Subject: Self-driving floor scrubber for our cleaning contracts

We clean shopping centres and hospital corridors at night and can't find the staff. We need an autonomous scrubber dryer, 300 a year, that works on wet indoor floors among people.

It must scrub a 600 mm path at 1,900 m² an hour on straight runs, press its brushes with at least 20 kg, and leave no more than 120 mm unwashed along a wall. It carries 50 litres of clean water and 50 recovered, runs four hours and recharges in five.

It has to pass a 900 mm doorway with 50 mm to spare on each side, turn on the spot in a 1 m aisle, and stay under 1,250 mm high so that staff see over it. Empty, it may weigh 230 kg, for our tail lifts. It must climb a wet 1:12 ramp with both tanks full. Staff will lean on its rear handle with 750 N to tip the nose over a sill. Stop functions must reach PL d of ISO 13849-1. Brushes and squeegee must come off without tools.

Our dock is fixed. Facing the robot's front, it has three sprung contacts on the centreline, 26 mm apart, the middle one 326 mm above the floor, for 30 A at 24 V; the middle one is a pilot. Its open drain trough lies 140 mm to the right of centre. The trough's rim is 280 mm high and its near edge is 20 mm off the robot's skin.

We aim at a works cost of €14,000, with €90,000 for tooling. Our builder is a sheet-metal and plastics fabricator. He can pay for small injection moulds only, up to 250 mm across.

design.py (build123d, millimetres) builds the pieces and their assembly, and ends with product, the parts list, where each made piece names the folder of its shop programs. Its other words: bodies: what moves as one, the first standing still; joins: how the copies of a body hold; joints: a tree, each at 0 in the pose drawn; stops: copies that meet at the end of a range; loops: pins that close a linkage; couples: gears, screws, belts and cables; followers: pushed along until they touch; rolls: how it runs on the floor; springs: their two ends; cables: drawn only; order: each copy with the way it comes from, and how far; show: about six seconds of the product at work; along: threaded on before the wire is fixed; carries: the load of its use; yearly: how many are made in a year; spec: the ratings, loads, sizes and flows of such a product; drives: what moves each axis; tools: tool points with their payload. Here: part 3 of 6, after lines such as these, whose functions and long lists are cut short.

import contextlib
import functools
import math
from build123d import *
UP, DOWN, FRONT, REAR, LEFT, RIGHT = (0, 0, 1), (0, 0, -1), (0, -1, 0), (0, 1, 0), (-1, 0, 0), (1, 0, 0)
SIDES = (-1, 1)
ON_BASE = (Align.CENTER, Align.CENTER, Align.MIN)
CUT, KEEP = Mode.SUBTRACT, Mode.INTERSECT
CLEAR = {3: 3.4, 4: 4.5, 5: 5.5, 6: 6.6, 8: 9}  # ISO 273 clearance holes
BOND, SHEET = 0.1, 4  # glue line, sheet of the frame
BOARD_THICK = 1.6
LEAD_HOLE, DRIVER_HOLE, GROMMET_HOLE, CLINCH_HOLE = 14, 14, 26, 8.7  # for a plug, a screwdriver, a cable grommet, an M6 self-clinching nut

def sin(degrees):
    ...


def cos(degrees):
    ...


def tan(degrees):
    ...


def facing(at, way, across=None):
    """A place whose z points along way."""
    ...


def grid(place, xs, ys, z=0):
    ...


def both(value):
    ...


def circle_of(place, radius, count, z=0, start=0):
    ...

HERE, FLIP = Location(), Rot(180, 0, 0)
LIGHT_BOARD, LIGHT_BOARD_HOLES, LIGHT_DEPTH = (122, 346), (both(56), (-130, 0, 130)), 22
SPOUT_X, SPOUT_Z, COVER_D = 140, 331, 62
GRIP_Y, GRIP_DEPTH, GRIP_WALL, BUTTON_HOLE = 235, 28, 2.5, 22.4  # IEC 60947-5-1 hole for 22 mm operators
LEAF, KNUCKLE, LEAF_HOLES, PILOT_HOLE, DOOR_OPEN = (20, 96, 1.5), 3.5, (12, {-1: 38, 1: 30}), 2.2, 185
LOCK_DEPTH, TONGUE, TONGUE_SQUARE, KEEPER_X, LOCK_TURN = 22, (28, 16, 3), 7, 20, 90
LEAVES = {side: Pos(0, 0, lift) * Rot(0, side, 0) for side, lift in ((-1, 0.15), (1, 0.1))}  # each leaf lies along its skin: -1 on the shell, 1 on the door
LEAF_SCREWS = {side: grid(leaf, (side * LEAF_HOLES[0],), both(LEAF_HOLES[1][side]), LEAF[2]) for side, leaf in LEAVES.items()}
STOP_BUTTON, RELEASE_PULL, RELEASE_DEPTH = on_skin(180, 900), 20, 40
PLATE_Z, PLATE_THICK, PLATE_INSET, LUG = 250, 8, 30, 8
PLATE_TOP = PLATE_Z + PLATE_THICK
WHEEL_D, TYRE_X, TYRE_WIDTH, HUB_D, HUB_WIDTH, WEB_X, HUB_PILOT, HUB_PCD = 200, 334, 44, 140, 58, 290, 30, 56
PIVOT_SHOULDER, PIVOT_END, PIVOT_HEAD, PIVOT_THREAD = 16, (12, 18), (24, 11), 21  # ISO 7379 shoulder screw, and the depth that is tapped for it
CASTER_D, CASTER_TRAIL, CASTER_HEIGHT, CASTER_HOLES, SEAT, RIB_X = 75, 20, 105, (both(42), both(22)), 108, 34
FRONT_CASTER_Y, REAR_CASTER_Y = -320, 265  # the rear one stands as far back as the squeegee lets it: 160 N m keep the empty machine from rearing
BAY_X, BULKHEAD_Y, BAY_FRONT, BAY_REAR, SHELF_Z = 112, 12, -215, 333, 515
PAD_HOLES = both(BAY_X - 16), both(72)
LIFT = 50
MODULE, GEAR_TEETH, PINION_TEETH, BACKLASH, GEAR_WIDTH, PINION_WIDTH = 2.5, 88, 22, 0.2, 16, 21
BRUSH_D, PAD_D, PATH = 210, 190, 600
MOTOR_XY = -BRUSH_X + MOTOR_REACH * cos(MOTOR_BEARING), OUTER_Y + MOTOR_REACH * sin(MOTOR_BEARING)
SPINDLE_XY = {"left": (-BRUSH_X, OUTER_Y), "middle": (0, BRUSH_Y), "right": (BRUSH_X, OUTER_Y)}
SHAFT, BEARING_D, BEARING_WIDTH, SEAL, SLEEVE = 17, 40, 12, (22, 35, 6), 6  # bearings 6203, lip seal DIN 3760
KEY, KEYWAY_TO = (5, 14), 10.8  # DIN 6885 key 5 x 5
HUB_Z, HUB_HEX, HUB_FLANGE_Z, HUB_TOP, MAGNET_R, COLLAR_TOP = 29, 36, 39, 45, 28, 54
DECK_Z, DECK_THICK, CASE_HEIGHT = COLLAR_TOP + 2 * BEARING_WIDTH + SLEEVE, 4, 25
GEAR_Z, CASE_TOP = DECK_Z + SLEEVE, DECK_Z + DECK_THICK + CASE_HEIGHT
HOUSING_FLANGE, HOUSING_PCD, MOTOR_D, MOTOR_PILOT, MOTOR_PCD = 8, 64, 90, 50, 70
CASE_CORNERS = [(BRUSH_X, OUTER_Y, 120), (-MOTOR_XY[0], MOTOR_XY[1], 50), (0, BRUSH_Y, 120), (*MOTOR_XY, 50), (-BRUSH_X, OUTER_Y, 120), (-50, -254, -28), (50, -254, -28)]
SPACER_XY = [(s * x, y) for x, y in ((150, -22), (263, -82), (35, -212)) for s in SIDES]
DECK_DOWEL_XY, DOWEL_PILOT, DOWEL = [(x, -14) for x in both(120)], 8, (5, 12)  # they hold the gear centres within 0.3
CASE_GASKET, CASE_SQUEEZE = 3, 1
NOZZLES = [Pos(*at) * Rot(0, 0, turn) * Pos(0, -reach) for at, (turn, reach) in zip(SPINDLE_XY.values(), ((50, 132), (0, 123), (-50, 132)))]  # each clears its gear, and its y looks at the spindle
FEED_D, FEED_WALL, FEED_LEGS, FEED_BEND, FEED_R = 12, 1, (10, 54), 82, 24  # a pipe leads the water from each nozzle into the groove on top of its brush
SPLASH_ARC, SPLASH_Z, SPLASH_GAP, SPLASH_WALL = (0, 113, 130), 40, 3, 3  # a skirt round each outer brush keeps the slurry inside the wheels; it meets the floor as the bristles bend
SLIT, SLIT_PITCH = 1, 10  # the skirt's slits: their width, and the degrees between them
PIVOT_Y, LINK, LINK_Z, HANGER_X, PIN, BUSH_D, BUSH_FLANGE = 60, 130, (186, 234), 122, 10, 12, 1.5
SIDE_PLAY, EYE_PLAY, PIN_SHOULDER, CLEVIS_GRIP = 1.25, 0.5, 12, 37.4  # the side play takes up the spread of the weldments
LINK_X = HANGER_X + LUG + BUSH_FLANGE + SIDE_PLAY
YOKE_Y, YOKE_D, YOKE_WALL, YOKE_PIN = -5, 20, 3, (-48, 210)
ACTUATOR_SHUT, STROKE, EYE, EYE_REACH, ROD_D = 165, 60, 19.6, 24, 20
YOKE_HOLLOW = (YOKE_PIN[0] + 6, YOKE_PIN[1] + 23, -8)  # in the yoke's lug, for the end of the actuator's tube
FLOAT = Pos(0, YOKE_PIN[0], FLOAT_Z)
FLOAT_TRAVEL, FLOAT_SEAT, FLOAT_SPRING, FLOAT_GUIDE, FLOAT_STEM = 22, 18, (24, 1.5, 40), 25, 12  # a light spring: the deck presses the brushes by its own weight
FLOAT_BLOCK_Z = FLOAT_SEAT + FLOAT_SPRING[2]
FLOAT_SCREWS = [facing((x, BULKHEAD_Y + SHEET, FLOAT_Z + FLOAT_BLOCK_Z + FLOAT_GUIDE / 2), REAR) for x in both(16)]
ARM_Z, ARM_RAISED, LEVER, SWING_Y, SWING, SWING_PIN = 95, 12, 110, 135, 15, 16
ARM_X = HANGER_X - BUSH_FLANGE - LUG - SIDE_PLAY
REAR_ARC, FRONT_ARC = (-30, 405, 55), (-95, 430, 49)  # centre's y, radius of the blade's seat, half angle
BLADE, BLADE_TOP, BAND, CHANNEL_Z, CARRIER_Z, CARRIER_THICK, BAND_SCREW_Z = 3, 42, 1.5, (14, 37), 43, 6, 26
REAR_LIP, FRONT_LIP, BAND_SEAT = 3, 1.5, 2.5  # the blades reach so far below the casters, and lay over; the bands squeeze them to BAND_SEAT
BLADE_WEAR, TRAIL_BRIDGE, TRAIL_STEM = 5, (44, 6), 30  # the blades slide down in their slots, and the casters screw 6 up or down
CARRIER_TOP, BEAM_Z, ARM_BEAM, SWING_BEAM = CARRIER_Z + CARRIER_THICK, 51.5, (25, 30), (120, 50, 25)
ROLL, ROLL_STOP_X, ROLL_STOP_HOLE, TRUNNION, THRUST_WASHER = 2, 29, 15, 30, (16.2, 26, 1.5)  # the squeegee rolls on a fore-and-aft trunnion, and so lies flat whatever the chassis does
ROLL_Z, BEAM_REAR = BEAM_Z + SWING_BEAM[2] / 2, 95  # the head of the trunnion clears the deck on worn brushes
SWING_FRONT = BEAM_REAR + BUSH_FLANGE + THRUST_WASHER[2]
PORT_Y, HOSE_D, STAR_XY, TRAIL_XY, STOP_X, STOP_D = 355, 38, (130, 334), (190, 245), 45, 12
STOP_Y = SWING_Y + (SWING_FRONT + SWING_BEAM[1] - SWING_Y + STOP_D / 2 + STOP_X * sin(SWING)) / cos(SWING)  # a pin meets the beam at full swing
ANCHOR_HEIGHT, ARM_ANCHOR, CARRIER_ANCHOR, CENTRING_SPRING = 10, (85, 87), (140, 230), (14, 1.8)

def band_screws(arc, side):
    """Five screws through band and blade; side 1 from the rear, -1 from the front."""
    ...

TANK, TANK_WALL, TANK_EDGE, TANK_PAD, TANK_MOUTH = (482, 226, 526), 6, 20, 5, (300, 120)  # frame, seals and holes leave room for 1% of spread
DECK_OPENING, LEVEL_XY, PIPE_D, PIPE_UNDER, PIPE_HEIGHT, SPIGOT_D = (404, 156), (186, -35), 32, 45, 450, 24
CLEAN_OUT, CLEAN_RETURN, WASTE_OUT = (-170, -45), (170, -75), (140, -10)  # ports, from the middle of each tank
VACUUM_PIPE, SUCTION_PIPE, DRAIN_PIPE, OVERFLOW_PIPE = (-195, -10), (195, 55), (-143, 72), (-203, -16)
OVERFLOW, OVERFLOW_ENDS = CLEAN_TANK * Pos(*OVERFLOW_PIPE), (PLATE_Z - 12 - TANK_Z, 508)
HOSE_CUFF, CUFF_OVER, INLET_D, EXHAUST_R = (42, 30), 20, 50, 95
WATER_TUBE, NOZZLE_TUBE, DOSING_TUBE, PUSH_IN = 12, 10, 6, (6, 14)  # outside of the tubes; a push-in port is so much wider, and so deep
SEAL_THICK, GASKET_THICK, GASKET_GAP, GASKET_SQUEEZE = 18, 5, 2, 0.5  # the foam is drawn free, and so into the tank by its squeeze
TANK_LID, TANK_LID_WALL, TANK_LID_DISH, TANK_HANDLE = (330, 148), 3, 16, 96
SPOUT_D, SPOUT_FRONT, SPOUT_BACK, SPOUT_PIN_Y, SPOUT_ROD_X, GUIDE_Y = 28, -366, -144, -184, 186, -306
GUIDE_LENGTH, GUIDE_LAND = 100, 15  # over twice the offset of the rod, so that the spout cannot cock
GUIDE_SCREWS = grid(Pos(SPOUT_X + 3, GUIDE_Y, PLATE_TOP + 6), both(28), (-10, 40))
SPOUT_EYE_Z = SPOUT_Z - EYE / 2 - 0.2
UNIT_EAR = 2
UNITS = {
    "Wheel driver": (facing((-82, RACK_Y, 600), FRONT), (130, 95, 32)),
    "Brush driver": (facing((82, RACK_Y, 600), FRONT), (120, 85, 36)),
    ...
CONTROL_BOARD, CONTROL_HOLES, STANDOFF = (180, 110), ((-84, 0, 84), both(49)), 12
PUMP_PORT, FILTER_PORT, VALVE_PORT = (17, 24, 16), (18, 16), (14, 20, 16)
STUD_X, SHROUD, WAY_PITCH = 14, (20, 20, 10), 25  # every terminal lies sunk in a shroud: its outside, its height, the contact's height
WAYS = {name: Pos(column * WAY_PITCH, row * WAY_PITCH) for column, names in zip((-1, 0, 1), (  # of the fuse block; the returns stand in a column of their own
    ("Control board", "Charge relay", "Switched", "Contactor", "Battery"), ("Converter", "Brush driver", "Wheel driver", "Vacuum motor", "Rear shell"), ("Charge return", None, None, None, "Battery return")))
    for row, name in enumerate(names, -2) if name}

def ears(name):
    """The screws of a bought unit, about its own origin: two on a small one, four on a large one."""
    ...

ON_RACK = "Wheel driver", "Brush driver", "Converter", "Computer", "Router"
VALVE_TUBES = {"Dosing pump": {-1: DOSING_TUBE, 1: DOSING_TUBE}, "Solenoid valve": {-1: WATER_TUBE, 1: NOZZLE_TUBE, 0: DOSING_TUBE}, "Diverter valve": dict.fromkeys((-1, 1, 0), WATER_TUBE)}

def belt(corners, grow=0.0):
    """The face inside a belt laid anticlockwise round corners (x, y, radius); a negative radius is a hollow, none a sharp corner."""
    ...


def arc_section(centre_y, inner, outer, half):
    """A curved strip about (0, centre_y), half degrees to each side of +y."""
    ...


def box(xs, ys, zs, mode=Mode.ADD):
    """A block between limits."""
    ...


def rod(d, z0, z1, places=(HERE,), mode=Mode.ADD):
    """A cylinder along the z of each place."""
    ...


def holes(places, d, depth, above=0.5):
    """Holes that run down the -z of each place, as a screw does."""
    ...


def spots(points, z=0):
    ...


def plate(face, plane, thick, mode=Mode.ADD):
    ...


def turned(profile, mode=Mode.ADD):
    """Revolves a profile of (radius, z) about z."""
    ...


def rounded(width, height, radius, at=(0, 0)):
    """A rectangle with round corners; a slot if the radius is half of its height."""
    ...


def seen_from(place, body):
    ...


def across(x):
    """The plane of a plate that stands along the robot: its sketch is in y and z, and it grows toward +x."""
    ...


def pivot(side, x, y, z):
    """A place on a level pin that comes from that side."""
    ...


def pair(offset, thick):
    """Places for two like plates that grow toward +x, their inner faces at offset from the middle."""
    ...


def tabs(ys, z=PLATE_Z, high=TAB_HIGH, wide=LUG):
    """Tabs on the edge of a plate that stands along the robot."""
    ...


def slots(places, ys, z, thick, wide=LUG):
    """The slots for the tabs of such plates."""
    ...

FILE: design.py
HOUSINGS = {name: Pos(*at) * Rot(0, 0, 30) for name, at in SPINDLE_XY.items()}
HOUSING_SCREWS = {name: [screw * FLIP for screw in circle_of(place, HOUSING_PCD / 2, 3, DECK_Z - HOUSING_FLANGE)] for name, place in HOUSINGS.items()}
HOUSING_DOWELS = circle_of(HERE, HOUSING_PCD / 2, 3, DECK_Z + DECK_THICK, 60)[:2]
MOTOR = Pos(*MOTOR_XY, CASE_TOP + DECK_THICK)
MOTOR_SCREWS = [screw * FLIP for screw in circle_of(MOTOR, MOTOR_PCD / 2, 4, -DECK_THICK, 45)]
FEED_PIPES, NOZZLE_SEATS = ([nozzle * Pos(0, 0, z + DECK_THICK) for nozzle in NOZZLES] for z in (DECK_Z, CASE_TOP))


def deck_sheet(z):
    """The outline of the gear case, with an ear for each outer nozzle."""
    plate(belt(CASE_CORNERS, 4), Plane.XY.offset(z), DECK_THICK)
    for nozzle in NOZZLES[::2]:
        plate(nozzle * belt([(0, 0, 12), (0, 36, 30)]), Plane.XY.offset(z), DECK_THICK)


def make_deck_plate():
    with BuildPart() as deck:
        deck_sheet(DECK_Z)
        holes(spots(SPINDLE_XY.values(), DECK_Z + DECK_THICK), BEARING_D - 5, DECK_THICK)
        holes(sum(HOUSING_SCREWS.values(), []), 4, 14)
        holes(spots(SPACER_XY, DECK_Z + DECK_THICK), CLEAR[6], DECK_THICK)
        holes([housing * dowel for housing in HOUSINGS.values() for dowel in HOUSING_DOWELS], DOWEL[0], DECK_THICK)
        holes(spots(DECK_DOWEL_XY, DECK_Z + DECK_THICK), DOWEL_PILOT, DECK_THICK)
        holes(FEED_PIPES, FEED_D + 0.2, DECK_THICK)
    return deck.part


def make_feed_pipe():
    """Welded into the deck plate, under a nozzle."""
    with BuildPart() as pipe:
        with BuildLine(Plane.YZ) as path:
            run = Line((0, 0), (0, -FEED_LEGS[0]))
            bend = JernArc(run @ 1, run % 1, FEED_R, FEED_BEND)
            Line(bend @ 1, bend @ 1 + (bend % 1) * FEED_LEGS[1])
        with BuildSketch():
            Circle(FEED_D / 2)
            Circle(FEED_D / 2 - FEED_WALL, mode=CUT)
        sweep(path=path.line)
    return pipe.part


def make_splash_wall():
    return curved_strip(SPLASH_ARC, (-SPLASH_WALL, 0), (CHANNEL_Z[0], DECK_Z - SPLASH_Z), 1, 4)

def make_splash_skirt():
    """Slit up to its wall into flaps that fold on the floor, so that the deck's weight stays on the brushes."""
    centre, radius, half = SPLASH_ARC
    hem = SPLASH_GAP - SPLASH_Z
    slit = rounded(SLIT, 2 * (CHANNEL_Z[0] - hem), SLIT / 2)
    with BuildPart() as skirt:
        add(curved_strip(SPLASH_ARC, (0, BLADE), (hem, BAND_Z[1] + 2), 1, 5))
        for turn in range(SLIT_PITCH - half, half, SLIT_PITCH):
            plate(slit, Plane(Pos(0, centre, hem) * Rot(0, 0, turn) * facing((0, radius - 1, 0), REAR)), BLADE + 2, CUT)
    return skirt.part


def make_splash_band():
    return curved_strip(SPLASH_ARC, (BAND_SEAT, BAND_SEAT + BAND), BAND_Z, 1, CLEAR[4])


CASE_WALL, CASE_GAP, CASE_STRIP = 1.5, 0.5, CASE_HEIGHT - CASE_GASKET + CASE_SQUEEZE


def make_gear_case():
    """A strip rolled round the gears; it closes at the front."""
    with BuildPart() as case:
        level = Plane.XY.offset(DECK_Z + DECK_THICK)
        plate(belt(CASE_CORNERS), level, CASE_STRIP)
        plate(belt(CASE_CORNERS, -CASE_WALL), level, CASE_HEIGHT, CUT)
        box(both(CASE_GAP / 2), (-240, -200), (0, 200), CUT)
    return case.part


def make_case_gasket():
    with BuildPart() as gasket:
        level = Plane.XY.offset(CASE_TOP - CASE_GASKET)
        plate(belt(CASE_CORNERS, 3), level, CASE_GASKET)
        plate(belt(CASE_CORNERS, -3.5), level, CASE_GASKET, CUT)
    return gasket.part


DECK_LUG_TABS = (PIVOT_Y - LINK - 44, PIVOT_Y - LINK - 2)


def make_deck_cover():
    with BuildPart() as cover:
        deck_sheet(CASE_TOP)
        holes([MOTOR], MOTOR_PILOT + 0.3, DECK_THICK)
        slots(pair(HANGER_X, LUG), DECK_LUG_TABS, CASE_TOP, DECK_THICK)
        holes(spots(DECK_DOWEL_XY, CASE_TOP + DECK_THICK), DOWEL_PILOT, DECK_THICK)
        holes(MOTOR_SCREWS + spots(SPACER_XY, CASE_TOP + DECK_THICK), CLEAR[6], DECK_THICK)
        holes(NOZZLE_SEATS, 10.5, DECK_THICK)
    return cover.part


def make_deck_lug():
    y, foot = PIVOT_Y - LINK, CASE_TOP + DECK_THICK
    with BuildPart() as lug:
        plate(belt([(y - 60, foot), (y + 16, foot), (y, LINK_Z[1] - LIFT, 13), (y - 60, foot + 8)]), across(0), LUG)
        tabs(DECK_LUG_TABS, foot, 1 - DECK_THICK)
        holes([pivot(1, LUG, y, z - LIFT) for z in LINK_Z], 8, LUG)
    return lug.part


def tube_profile(bore, outside, length, edge=0.4):
    return [(bore / 2, 0), (outside / 2 - edge, 0), (outside / 2, edge), (outside / 2, length - edge), (outside / 2 - edge, length), (bore / 2, length)]


def turned_part(profile):
    with BuildPart() as part:
        turned(profile)
    return part.part


DECK_SPACER, BEARING_SLEEVE = tube_profile(6, 12, CASE_HEIGHT), tube_profile(SHAFT + 0.1, SEAL[0], SLEEVE, 0.3)


def make_deck_spacer():
    return turned_part(DECK_SPACER)


DOWEL_ENDS = 0.5 - DECK_THICK, CASE_HEIGHT + DECK_THICK + 2
DECK_DOWEL = [(0, DOWEL_ENDS[0]), (DOWEL_PILOT / 2 - 0.5, DOWEL_ENDS[0]), (DOWEL_PILOT / 2 - 0.015, DOWEL_ENDS[0] + 0.5), (DOWEL_PILOT / 2 - 0.015, 0), (6, 0), (6, CASE_HEIGHT),
              (DOWEL_PILOT / 2 - 0.015, CASE_HEIGHT), (DOWEL_PILOT / 2 - 0.015, DOWEL_ENDS[1] - 2), (DOWEL_PILOT / 2 - 1, DOWEL_ENDS[1]), (0, DOWEL_ENDS[1])]


def make_deck_dowel():
    """Locates the cover, and with it the pinion, on the deck plate."""
    return turned_part(DECK_DOWEL)


def make_bearing_sleeve():
    return turned_part(BEARING_SLEEVE)


SEAL_Z, BEARING_SEAT = COLLAR_TOP - SEAL[2] - 0.5, BEARING_D - 0.02
HOUSING_LOW, SEAL_LIP = SEAL_Z - 1.5, 30  # the seal stops on a lip, which also shields it
HOUSING = [(SEAL_LIP / 2, HOUSING_LOW), (24, HOUSING_LOW), (25, HOUSING_LOW + 1), (25, DECK_Z - HOUSING_FLANGE), (38, DECK_Z - HOUSING_FLANGE), (38, DECK_Z), (BEARING_D / 2 + 0.5, DECK_Z),
           (BEARING_SEAT / 2, DECK_Z - 0.5), (BEARING_SEAT / 2, COLLAR_TOP), (SEAL[1] / 2 + 0.4, COLLAR_TOP), (SEAL[1] / 2, COLLAR_TOP - 1.2), (SEAL[1] / 2, SEAL_Z), (SEAL_LIP / 2, SEAL_Z)]


def make_bearing_housing():
    with BuildPart() as housing:
        turned(HOUSING)
        holes(circle_of(HERE, HOUSING_PCD / 2, 3, DECK_Z), CLEAR[4], HOUSING_FLANGE)
        holes(HOUSING_DOWELS, DOWEL[0], DOWEL[1])
    return housing.part


SPINDLE_ENDS, END_THREAD = (HUB_Z + 0.3, GEAR_Z + GEAR_WIDTH - 0.3), 12
SPINDLE = [(0, SPINDLE_ENDS[0]), (SHAFT / 2 - 0.5, SPINDLE_ENDS[0]), (SHAFT / 2, SPINDLE_ENDS[0] + 0.5), (SHAFT / 2, HUB_TOP), (SEAL[0] / 2, HUB_TOP), (SEAL[0] / 2, COLLAR_TOP - 2), (SEAL[0] / 2 - 0.8, COLLAR_TOP),
           (SHAFT / 2, COLLAR_TOP), (SHAFT / 2, SPINDLE_ENDS[1] - 0.5), (SHAFT / 2 - 0.5, SPINDLE_ENDS[1]), (0, SPINDLE_ENDS[1])]
KEY_SUNK, HUB_BORE = 3, SHAFT + 0.02
SPINDLE_KEYS = [facing((SHAFT / 2 - KEY_SUNK, 0, z), RIGHT, UP) for z in (HUB_Z + 8.5, GEAR_Z + 7.5)]
PINION_Z, PINION_SUNK = GEAR_Z - 1, (24, 5)  # the end washer and its screw lie in the pinion's face
PINION_KEY = facing((SHAFT / 2 - KEY_SUNK, 0, PINION_Z + PINION_WIDTH - 8), RIGHT, UP)


def key_seats(places):
    for place in places:
        plate(rounded(KEY[1], KEY[0], KEY[0] / 2), Plane(place), KEY[0], CUT)


def keyed_bore(z0, z1):
    rod(HUB_BORE, z0, z1, mode=CUT)
    box((0, KEYWAY_TO), both(KEY[0] / 2), (z0, z1), CUT)


def make_spindle():
    with BuildPart() as spindle:
        turned(SPINDLE)
        holes([Pos(0, 0, SPINDLE_ENDS[1]), Pos(0, 0, SPINDLE_ENDS[0]) * FLIP], 5, END_THREAD)
        key_seats(SPINDLE_KEYS)
    return spindle.part


def gear_face(teeth):
    """Involute teeth at 20 degrees, the first on +x."""
    pitch = MODULE * teeth / 2
    base, root, tip = pitch * cos(20), pitch - 1.25 * MODULE, pitch + MODULE

    def half_tooth(radius):
        angle = math.degrees(math.acos(min(base / radius, 1)))
        return math.degrees((math.pi * MODULE / 2 - BACKLASH) / 2 / pitch + tan(20) - tan(angle)) - 20 + angle

    edges = []
    for k in range(teeth):
        def at(radius, side, tooth=k):
            turn = 360 * tooth / teeth + side * half_tooth(radius)
            return radius * cos(turn), radius * sin(turn)
        edges += [Edge.make_three_point_arc(at(root, -1), at(pitch, -1), at(tip, -1)), Edge.make_line(at(tip, -1), at(tip, 1)),
                  Edge.make_three_point_arc(at(tip, 1), at(pitch, 1), at(root, 1)), Edge.make_line(at(root, 1), at(root, -1, k + 1))]
    return Face(Wire(edges))


def hexagon(across_flats):
    return Face(Wire.make_polygon([(across_flats / 2 / cos(30) * cos(a), across_flats / 2 / cos(30) * sin(a)) for a in range(0, 360, 60)]))


GEAR_HEX, GEAR_SUNK = HUB_HEX + 0.2, (73, HUB_TOP - HUB_FLANGE_Z)


def make_spur_gear():
    """Sits on a hub like the brush's, whose hexagon spreads the torque in the acetal."""
    with BuildPart() as wheel:
        plate(gear_face(GEAR_TEETH), Plane.XY.offset(GEAR_Z), GEAR_WIDTH)
        plate(hexagon(GEAR_HEX), Plane.XY.offset(GEAR_Z), GEAR_WIDTH, CUT)
        holes([Pos(0, 0, GEAR_Z) * FLIP], *GEAR_SUNK)
    return wheel.part


def make_pinion():
    with BuildPart() as wheel:
        plate(gear_face(PINION_TEETH), Plane.XY.offset(PINION_Z), PINION_WIDTH)
        keyed_bore(PINION_Z, PINION_Z + PINION_WIDTH)
        holes([Pos(0, 0, PINION_Z) * FLIP], *PINION_SUNK)
    return wheel.part


HUB_BLANK = [(HUB_BORE / 2, HUB_Z), (HUB_HEX / 2 - 0.5, HUB_Z), (21, HUB_Z + 3), (21, HUB_FLANGE_Z), (36, HUB_FLANGE_Z), (36, HUB_TOP - 0.5), (35.5, HUB_TOP), (HUB_BORE / 2, HUB_TOP)]
MAGNETS, MAGNET_SEAT = circle_of(HERE, MAGNET_R, 3, HUB_FLANGE_Z, 30), (10.1, 3)


def make_brush_hub():
    with BuildPart() as hub:
        turned(HUB_BLANK)
        with BuildPart(mode=CUT):
            rod(50, HUB_Z, HUB_FLANGE_Z)
            plate(hexagon(HUB_HEX), Plane.XY, HUB_TOP, CUT)
        keyed_bore(HUB_Z, HUB_TOP)
        holes([magnet * FLIP for magnet in MAGNETS], *MAGNET_SEAT)
    return hub.part


CONE_TIP, CONE_SEAT, CONE_SUNK = HUB_Z - 12, HUB_Z - 4, 11
HUB_CONE = [(CONE_SUNK / 2, CONE_TIP), (8, CONE_TIP), (HUB_HEX / 2, HUB_Z - 2), (HUB_HEX / 2, HUB_Z), (CLEAR[5] / 2, HUB_Z), (CLEAR[5] / 2, CONE_SEAT), (CONE_SUNK / 2, CONE_SEAT)]


def make_hub_cone():
    """Centres a brush that is offered up blind, from 10 aside; a twist then finds the hexagon."""
    return turned_part(HUB_CONE)


@functools.cache
def make_lift_link():
    with BuildPart() as link:
        plate(rounded(LINK + 26, 26, 13, (PIVOT_Y - LINK / 2, 0)), across(0), LUG)
        holes([pivot(1, LUG, y, 0) for y in (PIVOT_Y, PIVOT_Y - LINK)], BUSH_D, LUG)
    return link.part


def tube_part(outside, wall, length):
    with BuildPart() as tube:
        rod(outside, 0, length)
        rod(outside - 2 * wall, 0, length, mode=CUT)
    return tube.part


def make_yoke_tube():
    return tube_part(YOKE_D, YOKE_WALL, 2 * LINK_X)


def make_yoke_lug():
    with BuildPart() as lug:
        plate(belt([(*YOKE_PIN, 12), (YOKE_Y, LINK_Z[1] - 6, 20), YOKE_HOLLOW]), across(0), LUG)
        holes([pivot(1, LUG, YOKE_Y, LINK_Z[1])], YOKE_D + 0.3, LUG)
        holes([pivot(1, LUG, *YOKE_PIN)], 8, LUG)
    return lug.part


PLUNGER_TOP = FLOAT_BLOCK_Z + FLOAT_GUIDE
PLUNGER = [(0, -11), (17, -11), (18, -10), (18, FLOAT_SEAT), (9, FLOAT_SEAT), (9, FLOAT_BLOCK_Z - FLOAT_TRAVEL), (FLOAT_STEM / 2 - 0.03, FLOAT_BLOCK_Z - FLOAT_TRAVEL),
           (FLOAT_STEM / 2 - 0.03, PLUNGER_TOP - 0.5), (FLOAT_STEM / 2 - 0.53, PLUNGER_TOP), (0, PLUNGER_TOP)]
FORK_GAP, FORK_DEPTH, GUIDE_WIDTH, GUIDE_ENDS = EYE + 0.8, 12, 50, (-17, BULKHEAD_Y - YOKE_PIN[0])


def make_float_plunger():
    """Holds the top of the lift actuator; its spring lets the deck follow the floor."""
    with BuildPart() as plunger:
        turned(PLUNGER)
        box(both(FORK_GAP / 2), both(20), (-12, FORK_DEPTH), CUT)
        holes([pivot(1, 18, 0, 0)], PIN + 0.1, 40)
        holes([Pos(0, 0, PLUNGER_TOP)], 5, END_THREAD)
    return plunger.part


def make_float_guide():
    with BuildPart() as guide:
        box(both(GUIDE_WIDTH / 2), GUIDE_ENDS, (FLOAT_BLOCK_Z, PLUNGER_TOP))
        holes([Pos(0, 0, PLUNGER_TOP)], FLOAT_STEM, FLOAT_GUIDE)
        holes([seen_from(FLOAT, screw) for screw in FLOAT_SCREWS], 6, SHEET + 15)
    return guide.part


def make_float_spring():
    return tube_part(*FLOAT_SPRING)


# ================================================================ Squeegee
def arm_cheek(lever):
    low, high = (ROLL_Z + z for z in both(ARM_BEAM[1] / 2))
    corners = [(BEAM_REAR - ARM_BEAM[0], low, 5), (BEAM_REAR, low, 5), (BEAM_REAR, high, 5), *([(PIVOT_Y, ARM_Z + LEVER, 11)] if lever else []), (PIVOT_Y, ARM_Z, 15)]
    with BuildPart() as cheek:
        plate(belt(corners), across(0), LUG)
        holes([pivot(1, LUG, PIVOT_Y, ARM_Z)], BUSH_D, LUG)
        if lever:
            holes([pivot(1, LUG, PIVOT_Y, ARM_Z + LEVER)], 8, LUG)
    return cheek.part


def make_arm_cheek():
    return arm_cheek(False)


def make_arm_lever():
    return arm_cheek(True)


SWING_BUSH_D = 18
ARM_ANCHORS, CARRIER_ANCHORS = grid(HERE, both(ARM_ANCHOR[0]), ARM_ANCHOR[1:], ROLL_Z + ARM_BEAM[1] / 2), grid(HERE, both(CARRIER_ANCHOR[0]), CARRIER_ANCHOR[1:], CARRIER_TOP)
ROLL_AXIS, ROLL_STOP = (facing((x, BEAM_REAR, ROLL_Z), REAR) for x in (0, ROLL_STOP_X))


def make_arm_beam():
    with BuildPart() as beam:
        box(both(ARM_X), (BEAM_REAR - ARM_BEAM[0], BEAM_REAR), [ROLL_Z + z for z in both(ARM_BEAM[1] / 2)])
        holes([ROLL_AXIS], SWING_BUSH_D, ARM_BEAM[0])
        holes([ROLL_STOP], 8, ARM_BEAM[0])
        holes(ARM_ANCHORS, 6, 10)
    return beam.part


def make_swing_beam():
    """Rolls on the trunnion, as far as a screw's head in its wider hole lets it; the carrier swings under it."""
    length, width, height = SWING_BEAM
    front = Pos(0, 0, SWING_FRONT - BEAM_REAR) * FLIP
    with BuildPart() as beam:
        box(both(length / 2), (SWING_FRONT, SWING_FRONT + width), (BEAM_Z, BEAM_Z + height))
        holes([Pos(0, SWING_Y, BEAM_Z + height)], SWING_BUSH_D, height)
        holes([ROLL_AXIS * front], PIVOT_END[0], PIVOT_THREAD)
        holes([ROLL_STOP * front], ROLL_STOP_HOLE, width)
    return beam.part


SWING_TOP = BEAM_Z + SWING_BEAM[2] + BUSH_FLANGE + 0.3
SWING_PROFILE = [(0, CARRIER_Z + 1), (5.9, CARRIER_Z + 1), (5.9, CARRIER_TOP), (13, CARRIER_TOP), (13, BEAM_Z - BUSH_FLANGE), (SWING_PIN / 2 - 0.03, BEAM_Z - BUSH_FLANGE), (SWING_PIN / 2 - 0.03, SWING_TOP - 1),
                 (SWING_PIN / 2 - 1, SWING_TOP), (0, SWING_TOP)]


def make_swing_pin():
    with BuildPart() as pin:
        turned(SWING_PROFILE)
        holes([Pos(0, 0, SWING_TOP)], 5, END_THREAD)
    return pin.part


STARS, STOPS = grid(HERE, both(STAR_XY[0]), STAR_XY[1:], CARRIER_TOP), grid(HERE, both(STOP_X), (STOP_Y,), CARRIER_TOP)
TRAILS = grid(HERE, both(TRAIL_XY[0]), TRAIL_XY[1:], CARRIER_Z)


def make_carrier():
    """Trails from the swing pin and forks round the rear caster; the knobs sit in open slots, so that a struck squeegee breaks away."""
    right = [(*TRAIL_XY, TRAIL_BRIDGE[0] / 2 + 5), (STAR_XY[0], STAR_XY[1] - 6, 24), (50, REAR_CASTER_Y - 15, -54)]
    with BuildPart() as carrier:
        level = Plane.XY.offset(CARRIER_Z)
        plate(belt([(0, SWING_Y, 24), *right, *[(-x, y, r) for x, y, r in reversed(right)]]), level, CARRIER_THICK)
        for star in STARS:
            plate(star * Pos(0, 25, -CARRIER_TOP) * Rot(0, 0, 90) * rounded(57, 7, 3.5), level, CARRIER_THICK, CUT)
        holes([Pos(0, SWING_Y, CARRIER_TOP)], 12, CARRIER_THICK)
        holes(STOPS, STOP_D + 0.2, CARRIER_THICK)
        holes([trail * Pos(0, 0, CARRIER_THICK) for trail in TRAILS], 30, CARRIER_THICK)
        holes(CARRIER_ANCHORS, 6, CARRIER_THICK)
    return carrier.part


def make_trail_bridge():
    """A caster's stem screws through it, and sets the height and pitch of the blades."""
    return tube_part(TRAIL_BRIDGE[0], TRAIL_BRIDGE[0] / 2 - 4, TRAIL_BRIDGE[1])


STOP_LENGTH = 16


def make_stop_pin():
    with BuildPart() as pin:
        rod(STOP_D, 0, STOP_LENGTH)
    return pin.part


def make_squeegee_plate():
    def at(arc, grow, share):
        centre, radius, half = arc
        return (radius + grow) * sin(half * share), centre + (radius + grow) * cos(half * share)
    with BuildPart() as crescent:
        with BuildSketch(Plane.XY.offset(CHANNEL_Z[1])):
            with BuildLine():
                rear = ThreePointArc(*(at(REAR_ARC, -0.3, share) for share in (-1, 0, 1)))
                front = ThreePointArc(*(at(FRONT_ARC, 0.3, share) for share in (-1, 0, 1)))
                Line(rear @ 0, front @ 0)
                Line(rear @ 1, front @ 1)
            make_face()
        extrude(amount=CARRIER_Z - CHANNEL_Z[1])
        holes([Pos(0, PORT_Y, CARRIER_Z)], HOSE_D - 10, 8)
        holes(STARS, 6, 13)
    return crescent.part


def curved_strip(arc, layer, zs, side, hole, slot=0):
    """A strip of the squeegee: layer gives its two faces, from the blade's seat outward."""
    centre, radius, half = arc
    with BuildPart() as strip:
        plate(arc_section(centre, *sorted(radius + side * face for face in layer), half), Plane.XY.offset(zs[0]), zs[1] - zs[0])
        for place in band_screws(arc, side):
            upward = Pos(0, 0, slot / 2) * place * Rot(0, 0, 90)
            plate(rounded(hole + slot, hole, hole / 2) if slot else Face(Wire.make_circle(hole / 2)), Plane(upward).offset(-10), 10.5, CUT)
    return strip.part


def make_rear_wall():
    return curved_strip(REAR_ARC, (-SHEET, 0), CHANNEL_Z, 1, 4)


def make_front_wall():
    return curved_strip(FRONT_ARC, (-SHEET, 0), CHANNEL_Z, -1, 4)


def make_rear_blade():
    return curved_strip(REAR_ARC, (0, BLADE), (-REAR_LIP, BLADE_TOP), 1, 5, BLADE_WEAR)


def make_front_blade():
    with BuildPart() as blade:
        add(curved_strip(FRONT_ARC, (0, BLADE), (-FRONT_LIP, BLADE_TOP), -1, 5, BLADE_WEAR))
        with Locations(*(Pos(0, FRONT_ARC[0]) * Rot(0, 0, 11 * k) * Pos(0, FRONT_ARC[1]) for k in range(-4, 5))):
            Box(6, 20, 16, mode=CUT)  # notches let water and air in
    return blade.part


BAND_Z = (BAND_SCREW_Z - 10, BAND_SCREW_Z + 10)


def make_rear_band():
    return curved_strip(REAR_ARC, (BAND_SEAT, BAND_SEAT + BAND), BAND_Z, 1, CLEAR[4])


def make_front_band():
    return curved_strip(FRONT_ARC, (BAND_SEAT, BAND_SEAT + BAND), BAND_Z, -1, CLEAR[4])


PORT_D, PORT_WALL, PORT_HEIGHT = 32, 1.5, 30


def make_suction_port():
    return tube_part(PORT_D, PORT_WALL, PORT_HEIGHT)


SPRING_ENDS = [[(anchor * Pos(0, 0, ANCHOR_HEIGHT)).position for anchor in ends] for ends in zip(ARM_ANCHORS, CARRIER_ANCHORS)]
ANCHOR_D, SPRING_SLOPE = 6, (SPRING_ENDS[0][1] - SPRING_ENDS[0][0]).get_angle(Vector(UP)) - 90
SPRING_HOOK = ANCHOR_D / 2 / cos(SPRING_SLOPE) + CENTRING_SPRING[0] / 2 * tan(SPRING_SLOPE)  # from the middle of an anchor to the spring's end
SPRING_LENGTH = (SPRING_ENDS[0][1] - SPRING_ENDS[0][0]).length - 2 * SPRING_HOOK


def make_centring_spring():
    return tube_part(*CENTRING_SPRING, SPRING_LENGTH)


# ================================================================ Tanks and discharge
FLUTE_R, FLUTE_DEPTH, FLUTE_X = 40, 7, 78
DIMPLE_R, DIMPLE_DEPTH, STAY_D, STAY_HOLE, STAY_SEAL, STAY_SQUEEZE, STAY_WASHER = 16, 8, 25, 12, 2, 0.4, (8.4, 24, 2)  # ISO 7093 washer
STAY_LENGTH = TANK[1] - 2 * (DIMPLE_DEPTH + TANK_WALL + STAY_SEAL - STAY_SQUEEZE)
STAYS = [facing((x, 0, z), REAR) for z in (170, 345) for x in both(FLUTE_X)]
DIMPLES = [stay * turn * Pos(0, 0, TANK[1] / 2 - DIMPLE_DEPTH) for stay in STAYS for turn in (HERE, FLIP)]


def tank_body(depth=0.0):
    """A 50 litre tank with two stiffening flutes in each long wall, and in them a flat dimple for each end of a stay, so deep under its skin."""
    width, length, height = TANK
    with BuildPart() as body:
        with Locations((0, 0, height / 2)):
            Box(width - 2 * depth, length - 2 * depth, height - 2 * depth)
        fillet(body.edges(), TANK_EDGE - depth)
        rod(2 * (FLUTE_R + depth), -1, height + 1, grid(HERE, both(FLUTE_X), both(length / 2 + FLUTE_R - FLUTE_DEPTH)), CUT)
        floor = DIMPLE_R + depth * tan(45 / 2)
        with Locations(*(dimple * Pos(0, 0, -depth) for dimple in DIMPLES)):
            Cone(floor, floor + 2 * DIMPLE_DEPTH, 2 * DIMPLE_DEPTH, align=ON_BASE, mode=CUT)
    return body.part


def tank_ports(clean):
    """Place and diameter of the holes in a tank's floor."""
    return [(CLEAN_OUT, SPIGOT_D), (CLEAN_RETURN, SPIGOT_D), (OVERFLOW_PIPE, PIPE_D)] if clean else [(WASTE_OUT, SPIGOT_D), *((at, PIPE_D) for at in (VACUUM_PIPE, SUCTION_PIPE, DRAIN_PIPE))]


TANK_MOUTH_FACE, LEVEL_HOLE = rounded(*TANK_MOUTH, 20), BUTTON_HOLE


def tank(clean):
    with BuildPart() as part:
        add(tank_body())
        add(tank_body(TANK_WALL), mode=CUT)
        plate(TANK_MOUTH_FACE, Plane.XY.offset(TANK[2] - 10), 11, CUT)
        holes([Pos(*LEVEL_XY, TANK[2])], LEVEL_HOLE, 10)
        holes(DIMPLES, STAY_HOLE, TANK_WALL + 1)
        for at, d in tank_ports(clean):
            holes([Pos(*at) * FLIP], d, 10)
    return part.part


def make_clean_tank():
    return tank(True)


def make_recovery_tank():
    return tank(False)


def make_tank_stay():
    """Stands between the long walls against the vacuum; a screw and a wide washer at each end, drawn to 2 N m, hold them against the water."""
    with BuildPart() as stay:
        rod(STAY_D, *both(STAY_LENGTH / 2))
        holes([turn * Pos(0, 0, STAY_LENGTH / 2) for turn in (HERE, FLIP)], 8, 18)
    return stay.part


PIPE_WALL = 2


def make_standpipe():
    return tube_part(PIPE_D, PIPE_WALL, PIPE_HEIGHT + PIPE_UNDER)


def make_overflow_pipe():
    """Vents the clean tank, and leads an overfill past the electrics to the floor."""
    return tube_part(PIPE_D, PIPE_WALL, OVERFLOW_ENDS[1] - OVERFLOW_ENDS[0])


DRAIN_STUB = PIPE_UNDER + TANK_WALL


def make_drain_stub():
    return tube_part(PIPE_D, PIPE_WALL, DRAIN_STUB)


SPIGOT_UNDER, SPIGOT_THREAD, FITTING_LENGTH = 12, 16, 20  # M16 x 1.5 for a push-in fitting
SPIGOT = [(SPIGOT_THREAD / 2, -SPIGOT_UNDER), (14.5, -SPIGOT_UNDER), (15, 0.5 - SPIGOT_UNDER), (15, 0), (SPIGOT_D / 2, 0), (SPIGOT_D / 2, TANK_WALL - 0.5), (SPIGOT_D / 2 - 0.5, TANK_WALL), (SPIGOT_THREAD / 2, TANK_WALL)]


def make_tank_spigot():
    return turned_part(SPIGOT)


def make_tank_pad():
    with BuildPart() as pad:
        plate(rounded(240, 180, 10), Plane.XY, TANK_PAD)
        holes(grid(HERE, *PAD_HOLES, TANK_PAD), DRIVER_HOLE, TANK_PAD)  # round the heads of the shelf's screws
    return pad.part


def frame_of(outside, inside, thick, radius=20):
    with BuildPart() as ring:
        plate(rounded(*outside, radius + (outside[0] - inside[0]) / 2), Plane.XY, thick)
        plate(rounded(*inside, radius), Plane.XY, thick, CUT)
    return ring.part


def make_tank_seal():
    return frame_of((DECK_OPENING[0] + 24, DECK_OPENING[1] + 24), DECK_OPENING, SEAL_THICK)


def make_lid_gasket():
    """Lies under the lid's flange, on the tank; the vacuum draws it tight."""
    return frame_of([side + 24 for side in TANK_MOUTH], TANK_MOUTH, GASKET_THICK)


def dish(depth):
    """The dish of a tank lid with the flange round it, so far in from the underside; z = 0 is the flange's underside."""
    with BuildPart() as body:
        rows = ((depth - TANK_LID_DISH, -GASKET_GAP - 1.2 - depth), (depth + 1, -GASKET_GAP + 0.6 - depth))
        loft([Pos(0, 0, z) * rounded(TANK_MOUTH[0] + 2 * grow, TANK_MOUTH[1] + 2 * grow, 20 + grow) for z, grow in rows], ruled=True)
        fillet(body.edges().group_by(Axis.Z)[0], 7 - depth)
        box(both(TANK_LID[0] / 2 + 10), both(TANK_LID[1] / 2 + 10), (depth, depth + 5))
    return body.part


TANK_LID_FACE = rounded(*TANK_LID, 34)
TANK_HANDLE_SCREWS = [screw * FLIP for screw in grid(HERE, both(TANK_HANDLE / 2), (0,), -TANK_LID_DISH)]


def make_tank_lid():
    with BuildPart() as lid:
        add(dish(0))
        add(dish(TANK_LID_WALL), mode=CUT)
        plate(TANK_LID_FACE, Plane.XY.offset(-30), 30 + TANK_LID_WALL, KEEP)
        holes(TANK_HANDLE_SCREWS, CLEAR[5], 5)
    return lid.part


SPOUT_WALL, SPOUT_MOUTH_D, SPOUT_MOUTH = 1.5, 16, Pos(0, -SPOUT_D / 2, -20) * Rot(90, 0, 0)


def make_spout():
    with BuildPart() as spout:
        rod(SPOUT_D, SPOUT_FRONT - SPOUT_BACK, 0)
        rod(SPOUT_D - 2 * SPOUT_WALL, SPOUT_FRONT - SPOUT_BACK, 0, mode=CUT)
        holes([SPOUT_MOUTH], SPOUT_MOUTH_D, 8)
    return spout.part


def make_spout_lug():
    """Welded to the side of the spout; the actuator's rod is pinned on it."""
    near = SPOUT_X + math.sqrt((SPOUT_D / 2) ** 2 - (SPOUT_Z - SPOUT_EYE_Z) ** 2)
    with BuildPart() as lug:
        plate(belt([(near, SPOUT_PIN_Y - 6), (SPOUT_ROD_X, SPOUT_PIN_Y, 11), (near, SPOUT_PIN_Y + 34)]), Plane.XY.offset(SPOUT_EYE_Z - LUG), LUG)
        holes([Pos(SPOUT_ROD_X, SPOUT_PIN_Y, SPOUT_EYE_Z)], 8, LUG)
    return lug.part


def make_spout_guide():
    """The spout runs on a land at each end of the sleeve."""
    half = GUIDE_LENGTH / 2
    with BuildPart() as guide:
        with Locations((SPOUT_X, GUIDE_Y)):
            box((-31, 37), (-18, half), (PLATE_TOP, PLATE_TOP + 6))
            box(both(2.5), (-18, half), (PLATE_TOP, SPOUT_Z))
            for y in (-15, half - 3):
                box(both(16), (y - 2.5, y + 2.5), (PLATE_TOP, SPOUT_Z))
        axis = facing((SPOUT_X, GUIDE_Y, SPOUT_Z), FRONT)
        rod(SPOUT_D + 10, -half, half, [axis])
        rod(SPOUT_D + 0.6, -half, half, [axis], CUT)
        rod(SPOUT_D + 3, *both(half - GUIDE_LAND), [axis], CUT)
        chamfer(guide.edges().filter_by(GeomType.CIRCLE).filter_by(lambda edge: abs(edge.radius - SPOUT_D / 2 - 0.3) < 0.01), 0.8)
        holes(GUIDE_SCREWS, CLEAR[4], 7)
    return guide.part


POST_HEIGHT = SPOUT_EYE_Z - PLATE_TOP
ACTUATOR_POST = [(0, 0), (10, 0), (10, POST_HEIGHT - 0.5), (9.5, POST_HEIGHT), (0, POST_HEIGHT)]


def make_actuator_post():
    with BuildPart() as post:
        turned(ACTUATOR_POST)
        holes([Pos(0, 0, POST_HEIGHT)], 8, 12)
    return post.part


# ================================================================ Boards
def bare_board(size, pattern):
    with BuildPart() as board:
        Box(*size, BOARD_THICK, align=ON_BASE)
        holes(grid(HERE, *pattern, BOARD_THICK), 3.2, 2)
    return board.part


def make_control_board():
    return bare_board(CONTROL_BOARD, CONTROL_HOLES)


def make_light_board():
    return bare_board(LIGHT_BOARD, LIGHT_BOARD_HOLES)


# ================================================================ Bought parts
HEADS = {"ISO4762": {3: (5.5, 3), 4: (7, 4), 5: (8.5, 5), 6: (10, 6), 8: (13, 8)}, "ISO7380": {3: (5.7, 1.65), 4: (7.6, 2.2), 5: (9.5, 2.75), 6: (10.5, 3.3), 8: (14, 4.4)}}


def make_screw(name):
    standard, size = name.split()
    d, length = map(float, size.lstrip("M").split("x"))
    with BuildPart() as screw:
        if standard == "TAPPING":
            across_head, high = 1.9 * d, 0.83 * d
            turned([(0, -length), (0.1 * d, -length), (d / 2, 0.8 * d - length), (d / 2, 0), (across_head / 2, 0), (across_head / 2, 0.48 * d), (0.62 * d, high), (0, high)])
        else:
            across_head, high = HEADS[standard][d]
            crown = [(across_head / 2, 0.9 * high), (0.45 * across_head, high)] if standard == "ISO4762" else [(across_head / 2, 0.15 * high), (0.45 * across_head, 0.4 * high), (0.38 * d, high)]
            turned([(0, -length), (d / 2 - 0.5, -length), (d / 2, 0.5 - length), (d / 2, 0), (across_head / 2, 0), *crown, (0, high)])
        plate(hexagon(0.6 * d), Plane.XY.offset(0.45 * high), high, CUT)
    return screw.part


def make_shoulder_screw(shoulder, d=PIN, end=(8, LUG), head=(16, 7)):
    """end and head: diameter and length; the origin is under the head."""
    with BuildPart() as screw:
        turned([(0, -shoulder - end[1]), (end[0] / 2, -shoulder - end[1]), (end[0] / 2, -shoulder), (d / 2 - 0.02, -shoulder), (d / 2 - 0.02, 0), (head[0] / 2, 0), (head[0] / 2, head[1]), (0, head[1])])
        plate(hexagon(d / 2), Plane.XY.offset(3), head[1], CUT)
    return screw.part


def make_bush(bore, outside, length):
    """A flanged plain bush; its flange stands on z = 0."""
    return turned_part([(bore / 2 + 0.02, -length), (outside / 2, -length), (outside / 2, 0), (outside / 2 + 3, 0), (outside / 2 + 3, BUSH_FLANGE), (bore / 2 + 0.02, BUSH_FLANGE)])


def make_ring(bore, outside, height):
    return tube_part(outside, (outside - bore) / 2, height)


def make_key():
    with BuildPart() as key:
        plate(rounded(KEY[1], KEY[0], KEY[0] / 2), Plane.XY, KEY[0])
    return key.part


def make_nut(d, across_flats, height, collar=0):
    """With a collar, it has a nylon insert."""
    with BuildPart() as nut:
        plate(hexagon(across_flats), Plane.XY, height)
        rod(across_flats - 1, 0, height + collar)
        rod(d, 0, height + collar, mode=CUT)
    return nut.part

def make_clinch_nut():
    return turned_part([(3, -0.9), (CLINCH_HOLE / 2, -0.9), (CLINCH_HOLE / 2, 0), (5.5, 0), (5.5, 4), (3, 4)])


def make_clevis_pin():
    end, groove = -CLEVIS_GRIP - 3.6, -CLEVIS_GRIP - 1.1
    return turned_part([(0, end), (PIN / 2, end), (PIN / 2, groove), (4, groove), (4, -CLEVIS_GRIP), (PIN / 2, -CLEVIS_GRIP), (PIN / 2, 0), (8, 0), (8, 3), (0, 3)])


def make_e_clip():
    with BuildPart() as clip:
        rod(16, 0, 1)
        rod(8, 0, 1, mode=CUT)
        box((0, 9), both(3.4), (0, 1), CUT)
    return clip.part


def make_stud(d, length, head_d, head, dome=1.5):
    """A threaded fitting with a round head: a knob, a lock or a push button."""
    with BuildPart() as stud:
        rod(head_d, 0, head)
        fillet(stud.edges().group_by(Axis.Z)[-1], dome)
        rod(d, -length, 0)
    return stud.part


def make_key_lock():
    with BuildPart() as lock:
        add(make_stud(6, 14, 18, 4))
        box(both(0.8), both(4), (1.5, 5), CUT)
    return lock.part


def make_cam_lock():
    with BuildPart() as case:
        add(make_stud(22, LOCK_DEPTH, 28, 4))
        rod(14, -LOCK_DEPTH, 4, mode=CUT)
    return case.part


TONGUE_Z = -LOCK_DEPTH - 0.1 - TONGUE[2]


def make_lock_barrel():
    with BuildPart() as barrel:
        rod(13.9, TONGUE_Z + TONGUE[2], 4)
        box(both(TONGUE_SQUARE / 2), both(TONGUE_SQUARE / 2), (TONGUE_Z + 0.2, 0))
        box(both(0.8), both(4), (1, 5), CUT)
        holes([Pos(0, 0, TONGUE_Z) * FLIP], 5, 11)
    return barrel.part


def make_lock_tongue():
    reach, width, thick = TONGUE
    with BuildPart() as tongue:
        plate(rounded(reach + width / 2, width, 5, ((reach - width / 2) / 2, 0)), Plane.XY.offset(TONGUE_Z), thick)
        box(both(TONGUE_SQUARE / 2 + 0.05), both(TONGUE_SQUARE / 2 + 0.05), (TONGUE_Z, 0), CUT)
    return tongue.part


def make_door_leaf(side):
    """A leaf of a butt hinge: -1 has the outer knuckles and the pin, 1 the middle knuckle."""
    width, length, thick = LEAF
    axis = facing((0, 0, KNUCKLE), REAR)
    spans = [both(length / 6 - 0.1)] if side > 0 else [(s * length / 6, s * length / 2) for s in SIDES]
    with BuildPart() as leaf:
        with Locations(LEAVES[side]):
            box((side * (KNUCKLE + 0.5), side * width), both(length / 2), (0, thick))
            for span in spans:
                box((side, side * width), span, (0, thick))
        for span in spans:
            rod(2 * KNUCKLE - 1, *span, [axis])
        rod(3 + 0.1 * (side > 0), -length / 2, length / 2, [axis], CUT if side > 0 else Mode.ADD)
        holes(LEAF_SCREWS[side], 3.2, thick + 1)
    return leaf.part


def make_release_head():
    with BuildPart() as head:
        add(make_stud(22, RELEASE_DEPTH, 30, 8))
        rod(10, 4 - RELEASE_DEPTH, 8, mode=CUT)
    return head.part


def make_release_knob():
    with BuildPart() as knob:
        rod(9.9, 4.05 - RELEASE_DEPTH, 24)
        rod(14, 8.05, 24)
        plate(rounded(16, 60, 7.9), Plane.XY.offset(22), 10)
    return knob.part


SOCKET_DEPTH, SOCKET_HEAD, SHELL_PLUG = 22, (26, 10), (32, 60, 34)


def make_shell_plug():
    """A hood whose leads leave upward; it goes over the head of its socket."""
    width, length, height = SHELL_PLUG
    with BuildPart() as hood:
        plate(rounded(width, length, 8, (0, width / 2 - length / 2)), Plane.XY, height)
        rod(SOCKET_HEAD[0], 0, SOCKET_HEAD[1], mode=CUT)
    return hood.part


def make_stop_button():
    return turned_part([(0, -45), (11, -45), (11, 0), (15, 0), (15, 8), (9, 10), (9, 18), (20, 20), (20, 27), (14, 32), (0, 33)])


def make_star_knob():
    with BuildPart() as knob:
        rod(6, -12, 0)
        rod(14, 0, 10)
        rod(32, 10, 21)
        rod(9, 10, 21, circle_of(HERE, 17.5, 7), CUT)
    return knob.part


def make_anchor(height):
    """A spring anchor pin with an M6 foot."""
    return turned_part([(0, -CARRIER_THICK), (3, -CARRIER_THICK), (3, 0), (5, 0), (5, 0.5), (ANCHOR_D / 2, 0.5), (ANCHOR_D / 2, height + 8), (5, height + 8), (5, height + 10), (0, height + 10)])


TYRE_OUT = TYRE_X - WEB_X - PLATE_THICK


def make_wheel_stator():
    with BuildPart() as stator:
        turned([(10, -PLATE_THICK), (HUB_PILOT / 2, -PLATE_THICK), (HUB_PILOT / 2, 0), (38, 0), (38, 14), (60, 14), (60, 54), (10, 54), (10, 62), (0, 62), (0, 4), (10, 4)])
        holes([screw * FLIP for screw in circle_of(HERE, HUB_PCD / 2, 4, 0, 45)], 8, 16)
    return stator.part


def make_wheel_rotor():
    near, far, r = TYRE_OUT - HUB_WIDTH / 2, TYRE_OUT + HUB_WIDTH / 2, HUB_D / 2
    return turned_part([(38.05, near), (r - 3, near), (r, near + 3), (r, far - 3), (r - 3, far), (0, far), (0, 62.1), (10.05, 62.1), (10.05, 55), (61, 55), (61, 13.9), (38.05, 13.9)])


def make_tyre():
    with BuildPart() as tyre:
        half, r = TYRE_WIDTH / 2, WHEEL_D / 2
        turned([(HUB_D / 2, TYRE_OUT - half - 3), (r, TYRE_OUT - half), (r, TYRE_OUT + half), (HUB_D / 2, TYRE_OUT + half + 3)])
        fillet(tyre.edges().filter_by(GeomType.CIRCLE).group_by(SortBy.RADIUS)[-1], 4)
    return tyre.part


def make_caster_plate():
    with BuildPart() as top:
        plate(rounded(102, 64, 8), Plane.XY.offset(-4), 4)
        turned([(0, -22), (14, -22), (14, -18), (8, -18), (8, -4), (0, -4)])
        holes(grid(HERE, *CASTER_HOLES), CLEAR[8], 4)
    return top.part


CASTER_AXLE = facing((0, CASTER_TRAIL, CASTER_D / 2 - CASTER_HEIGHT), RIGHT)


def swivel_head():
    turned([(8.05, -4.05), (28, -4.05), (28, -26), (0, -26), (0, -22.5), (14.5, -22.5), (14.5, -17.95), (8.05, -17.95)])


def make_front_fork():
    """Between the twin wheels, with the brake tab ahead of it."""
    with BuildPart() as fork:
        swivel_head()
        z = CASTER_AXLE.position.Z
        plate(belt([(CASTER_TRAIL, z, 14), (20, -25), (-28, -25), (-48, -52), (-48, -66), (-22, -69)]), across(-5), 10)
        box(both(14), (-50, -19), (-69, -58))
        box(both(10), (-63, -50), (-64, -61))
        rod(10.1, -6, 6, [CASTER_AXLE], CUT)
    return fork.part


def make_twin_wheel():
    half = [(5, 5.2), (CASTER_D / 2 - 2, 5.2), (CASTER_D / 2, 7), (CASTER_D / 2, 22), (CASTER_D / 2 - 3, 25), (0, 25)]
    return turned_part([(r, -z) for r, z in reversed(half)] + half)


def make_rear_fork():
    """With a rubber damper ahead of its swivel."""
    with BuildPart() as fork:
        swivel_head()
        for x in (-20, 16):
            plate(belt([(CASTER_TRAIL, CASTER_AXLE.position.Z, 11), (19, -25), (-19, -25)]), across(x), 4)
        rod(22, -60, -25, [Pos(0, -30)])
        rod(10, -20, 20, [CASTER_AXLE])
    return fork.part


def make_caster_wheel(d=CASTER_D, width=31.6, bore=10.1):
    with BuildPart() as wheel:
        rod(d, -width / 2, width / 2)
        fillet(wheel.edges().filter_by(GeomType.CIRCLE), d / 20)
        rod(bore, -width, width, mode=CUT)
    return wheel.part


TRAIL_D = 28
TRAIL_AXLE = facing((0, 11, TRAIL_D / 2 - CARRIER_Z), RIGHT)


def make_trail_stem():
    return turned_part([(0, -9), (7, -9), (7, -7), (4, -7), (4, -3), (9, -3), (9, 0), (4, 0), (4, TRAIL_STEM), (2, TRAIL_STEM), (2, TRAIL_STEM - 4), (0, TRAIL_STEM - 4)])


def make_trail_fork():
    with BuildPart() as fork:
        turned([(4.05, -3.05), (14, -3.05), (14, -12), (0, -12), (0, -9.3), (7.3, -9.3), (7.3, -6.95), (4.05, -6.95)])
        for x in (-9, 7):
            plate(belt([(11, TRAIL_AXLE.position.Z, 5), (9, -11), (-9, -11)]), across(x), 2)
        rod(5, -9, 9, [TRAIL_AXLE])
    return fork.part


def make_brush_motor():
    with BuildPart() as motor:
        turned([(SHAFT / 2 + 0.05, -2), (MOTOR_PILOT / 2, -2), (MOTOR_PILOT / 2, 0), (MOTOR_D / 2, 0), (MOTOR_D / 2, 52), (41, 54), (41, 172), (43, 174), (43, 190), (0, 194), (0, 30), (SHAFT / 2 + 0.05, 30)])
        holes([screw * FLIP for screw in circle_of(HERE, MOTOR_PCD / 2, 4, 0, 45)], 6, 12)
    return motor.part


SHAFT_END = PINION_Z + PINION_SUNK[1] + 0.3


def make_motor_shaft():
    top = CASE_TOP + DECK_THICK
    with BuildPart() as shaft:
        turned([(0, SHAFT_END), (SHAFT / 2, SHAFT_END), (SHAFT / 2, PINION_Z + PINION_WIDTH), (11, PINION_Z + PINION_WIDTH), (11, top - 2.05), (SHAFT / 2, top - 2.05), (SHAFT / 2, top + 29.95), (0, top + 29.95)])
        key_seats([PINION_KEY])
        holes([Pos(0, 0, SHAFT_END) * FLIP], 5, END_THREAD)
    return shaft.part


BRUSH_RING = (44, 68, 1.5)  # steel, for the magnets


def make_brush():
    """The block takes 190 mm pads too; the bristles flare to 210 mm. The water runs from its groove through six holes, inside the bristles."""
    with BuildPart() as brush:
        turned([(58, 0), (BRUSH_D / 2, 0), (PAD_D / 2 - 2, 25), (PAD_D / 2, 25), (PAD_D / 2, HUB_FLANGE_Z - 2), (PAD_D / 2 - 2, HUB_FLANGE_Z), (0, HUB_FLANGE_Z), (0, 25), (64, 25)])
        plate(hexagon(HUB_HEX + 0.4), Plane.XY, HUB_TOP, CUT)
        turned([(42, HUB_FLANGE_Z), (46, HUB_FLANGE_Z - 7), (64, HUB_FLANGE_Z - 7), (64, HUB_FLANGE_Z)], CUT)
        rod(10, 20, HUB_TOP, circle_of(HERE, 58, 6), CUT)
        rod(BRUSH_RING[1], HUB_FLANGE_Z - BRUSH_RING[2], HUB_TOP, mode=CUT)
        turned([(0, HUB_FLANGE_Z - 4), (HUB_HEX / 2, HUB_FLANGE_Z - 4), (BRUSH_RING[0] / 2 - 1, HUB_FLANGE_Z - BRUSH_RING[2]), (0, HUB_FLANGE_Z - BRUSH_RING[2])], CUT)  # the mouth of its socket
    return brush.part


def eye_hole(z):
    holes([pivot(1, 12, 0, z)], PIN + 0.05, 24)


def make_actuator():
    """The rear pin is at the origin and the rod runs out along z."""
    with BuildPart() as case:
        plate(belt([(0, 0, 10), (10, EYE_REACH + 1), (-10, EYE_REACH + 1)]), across(-EYE / 2), EYE)
        plate(belt([(0, 0, 18), (0, 38, 20)]), Plane.XY.offset(EYE_REACH), 24)
        rod(28, 44, ACTUATOR_SHUT - 20)
        rod(38, 44, 112, [Pos(0, 38)])
        rod(ROD_D + 0.1, 50, ACTUATOR_SHUT, mode=CUT)
        eye_hole(0)
    return case.part


def make_actuator_rod():
    with BuildPart() as ram:
        rod(ROD_D, 50, ACTUATOR_SHUT + 10)
        box(both(EYE / 2), both(20), (0, 200), KEEP)
        eye_hole(ACTUATOR_SHUT)
    return ram.part


def push_in(tube, place, length):
    """A port for a tube, so long behind its mouth at place; its collet and O-ring are not drawn"""
    rod(tube + PUSH_IN[0], -length, 0, [place])
    holes([place], tube, PUSH_IN[1])


def shrouds(places):
    """Insulating collars, each with a terminal at its foot; the lead's sealed plug or boot closes it"""
    outside, height, contact = SHROUD
    rod(outside, 0, height, places)
    rod(outside - 4, contact, height, places, CUT)


def port(name, side):
    """The mouth of a port of a pump or valve, about the unit's origin; side 0 is a valve's third port."""
    width, length, height = UNITS[name][1]
    if name not in VALVE_TUBES:
        return Pos(side * PUMP_PORT[0], length / 2 - PUMP_PORT[1], height + PUMP_PORT[2])
    return facing((0, side * (length / 2 + VALVE_PORT[0]), VALVE_PORT[2]), (0, side, 0)) if side else facing((-width / 2 - VALVE_PORT[0], *VALVE_PORT[1:]), LEFT)


def make_unit(name):
    """A bought unit on its ears: electronics in a finned case, a pump or valve with its ports, a switch with its terminals."""
    width, length, height = UNITS[name][1]
    with BuildPart() as unit:
        plate(rounded(width + 22, length, 4), Plane.XY, UNIT_EAR)
        if name.endswith("pump") and length > 80:
            rod(width - 8, -length / 2, length / 2 - 48, [facing((0, 0, height / 2), REAR)])
            box(both(width / 2), (length / 2 - 48, length / 2), (0, height))
            box(both(16), both(length / 2 - 6), (0, 16))
            for side in SIDES:
                push_in(WATER_TUBE, port(name, side), PUMP_PORT[2])
        elif name.endswith(("valve", "pump")):
            box(both(width / 2), both(length / 2), (0, 28))
            rod(width - 4, 28, height)
            for side, tube in VALVE_TUBES[name].items():
                push_in(tube, port(name, side), VALVE_PORT[0] + 2)
        else:
            plate(rounded(width, length, 4), Plane.XY, height)
            if name == "Safety relay":
                box(both(width / 2 - 2), (-length / 2 - 6, -length / 2), (6, 20))  # its plug-in terminals
            elif name in ON_RACK:
                with Locations((0, 0, height)), GridLocations(12, 1, int(width // 12) - 1, 1):
                    Box(6, length, 12, mode=CUT)
                box(both(width / 2 - 12), (-length / 2 - 6, -length / 2), (6, 20))  # its sockets
            elif name == "Silencer":
                rod(60, 0, height - 6, mode=CUT)
                rod(PIPE_D, height - 1, height + HOSE_CUFF[1])
                rod(PIPE_D - 2 * PIPE_WALL, 0, height + HOSE_CUFF[1], mode=CUT)
            else:
                shrouds([Pos(0, 0, height) * way for way in (WAYS.values() if name == "Fuse block" else grid(HERE, both(STUD_X), (0,)))])
                if name == "Fuse block":
                    box([WAY_PITCH / 2 + x for x in both(1)], both(length / 2), (height, height + SHROUD[1] + 4))  # the barrier beside its returns
        holes(ears(name), CLEAR[4], UNIT_EAR)
    return unit.part


EXHAUST = Pos(0, -EXHAUST_R, 106)  # the end of its horn, which points down
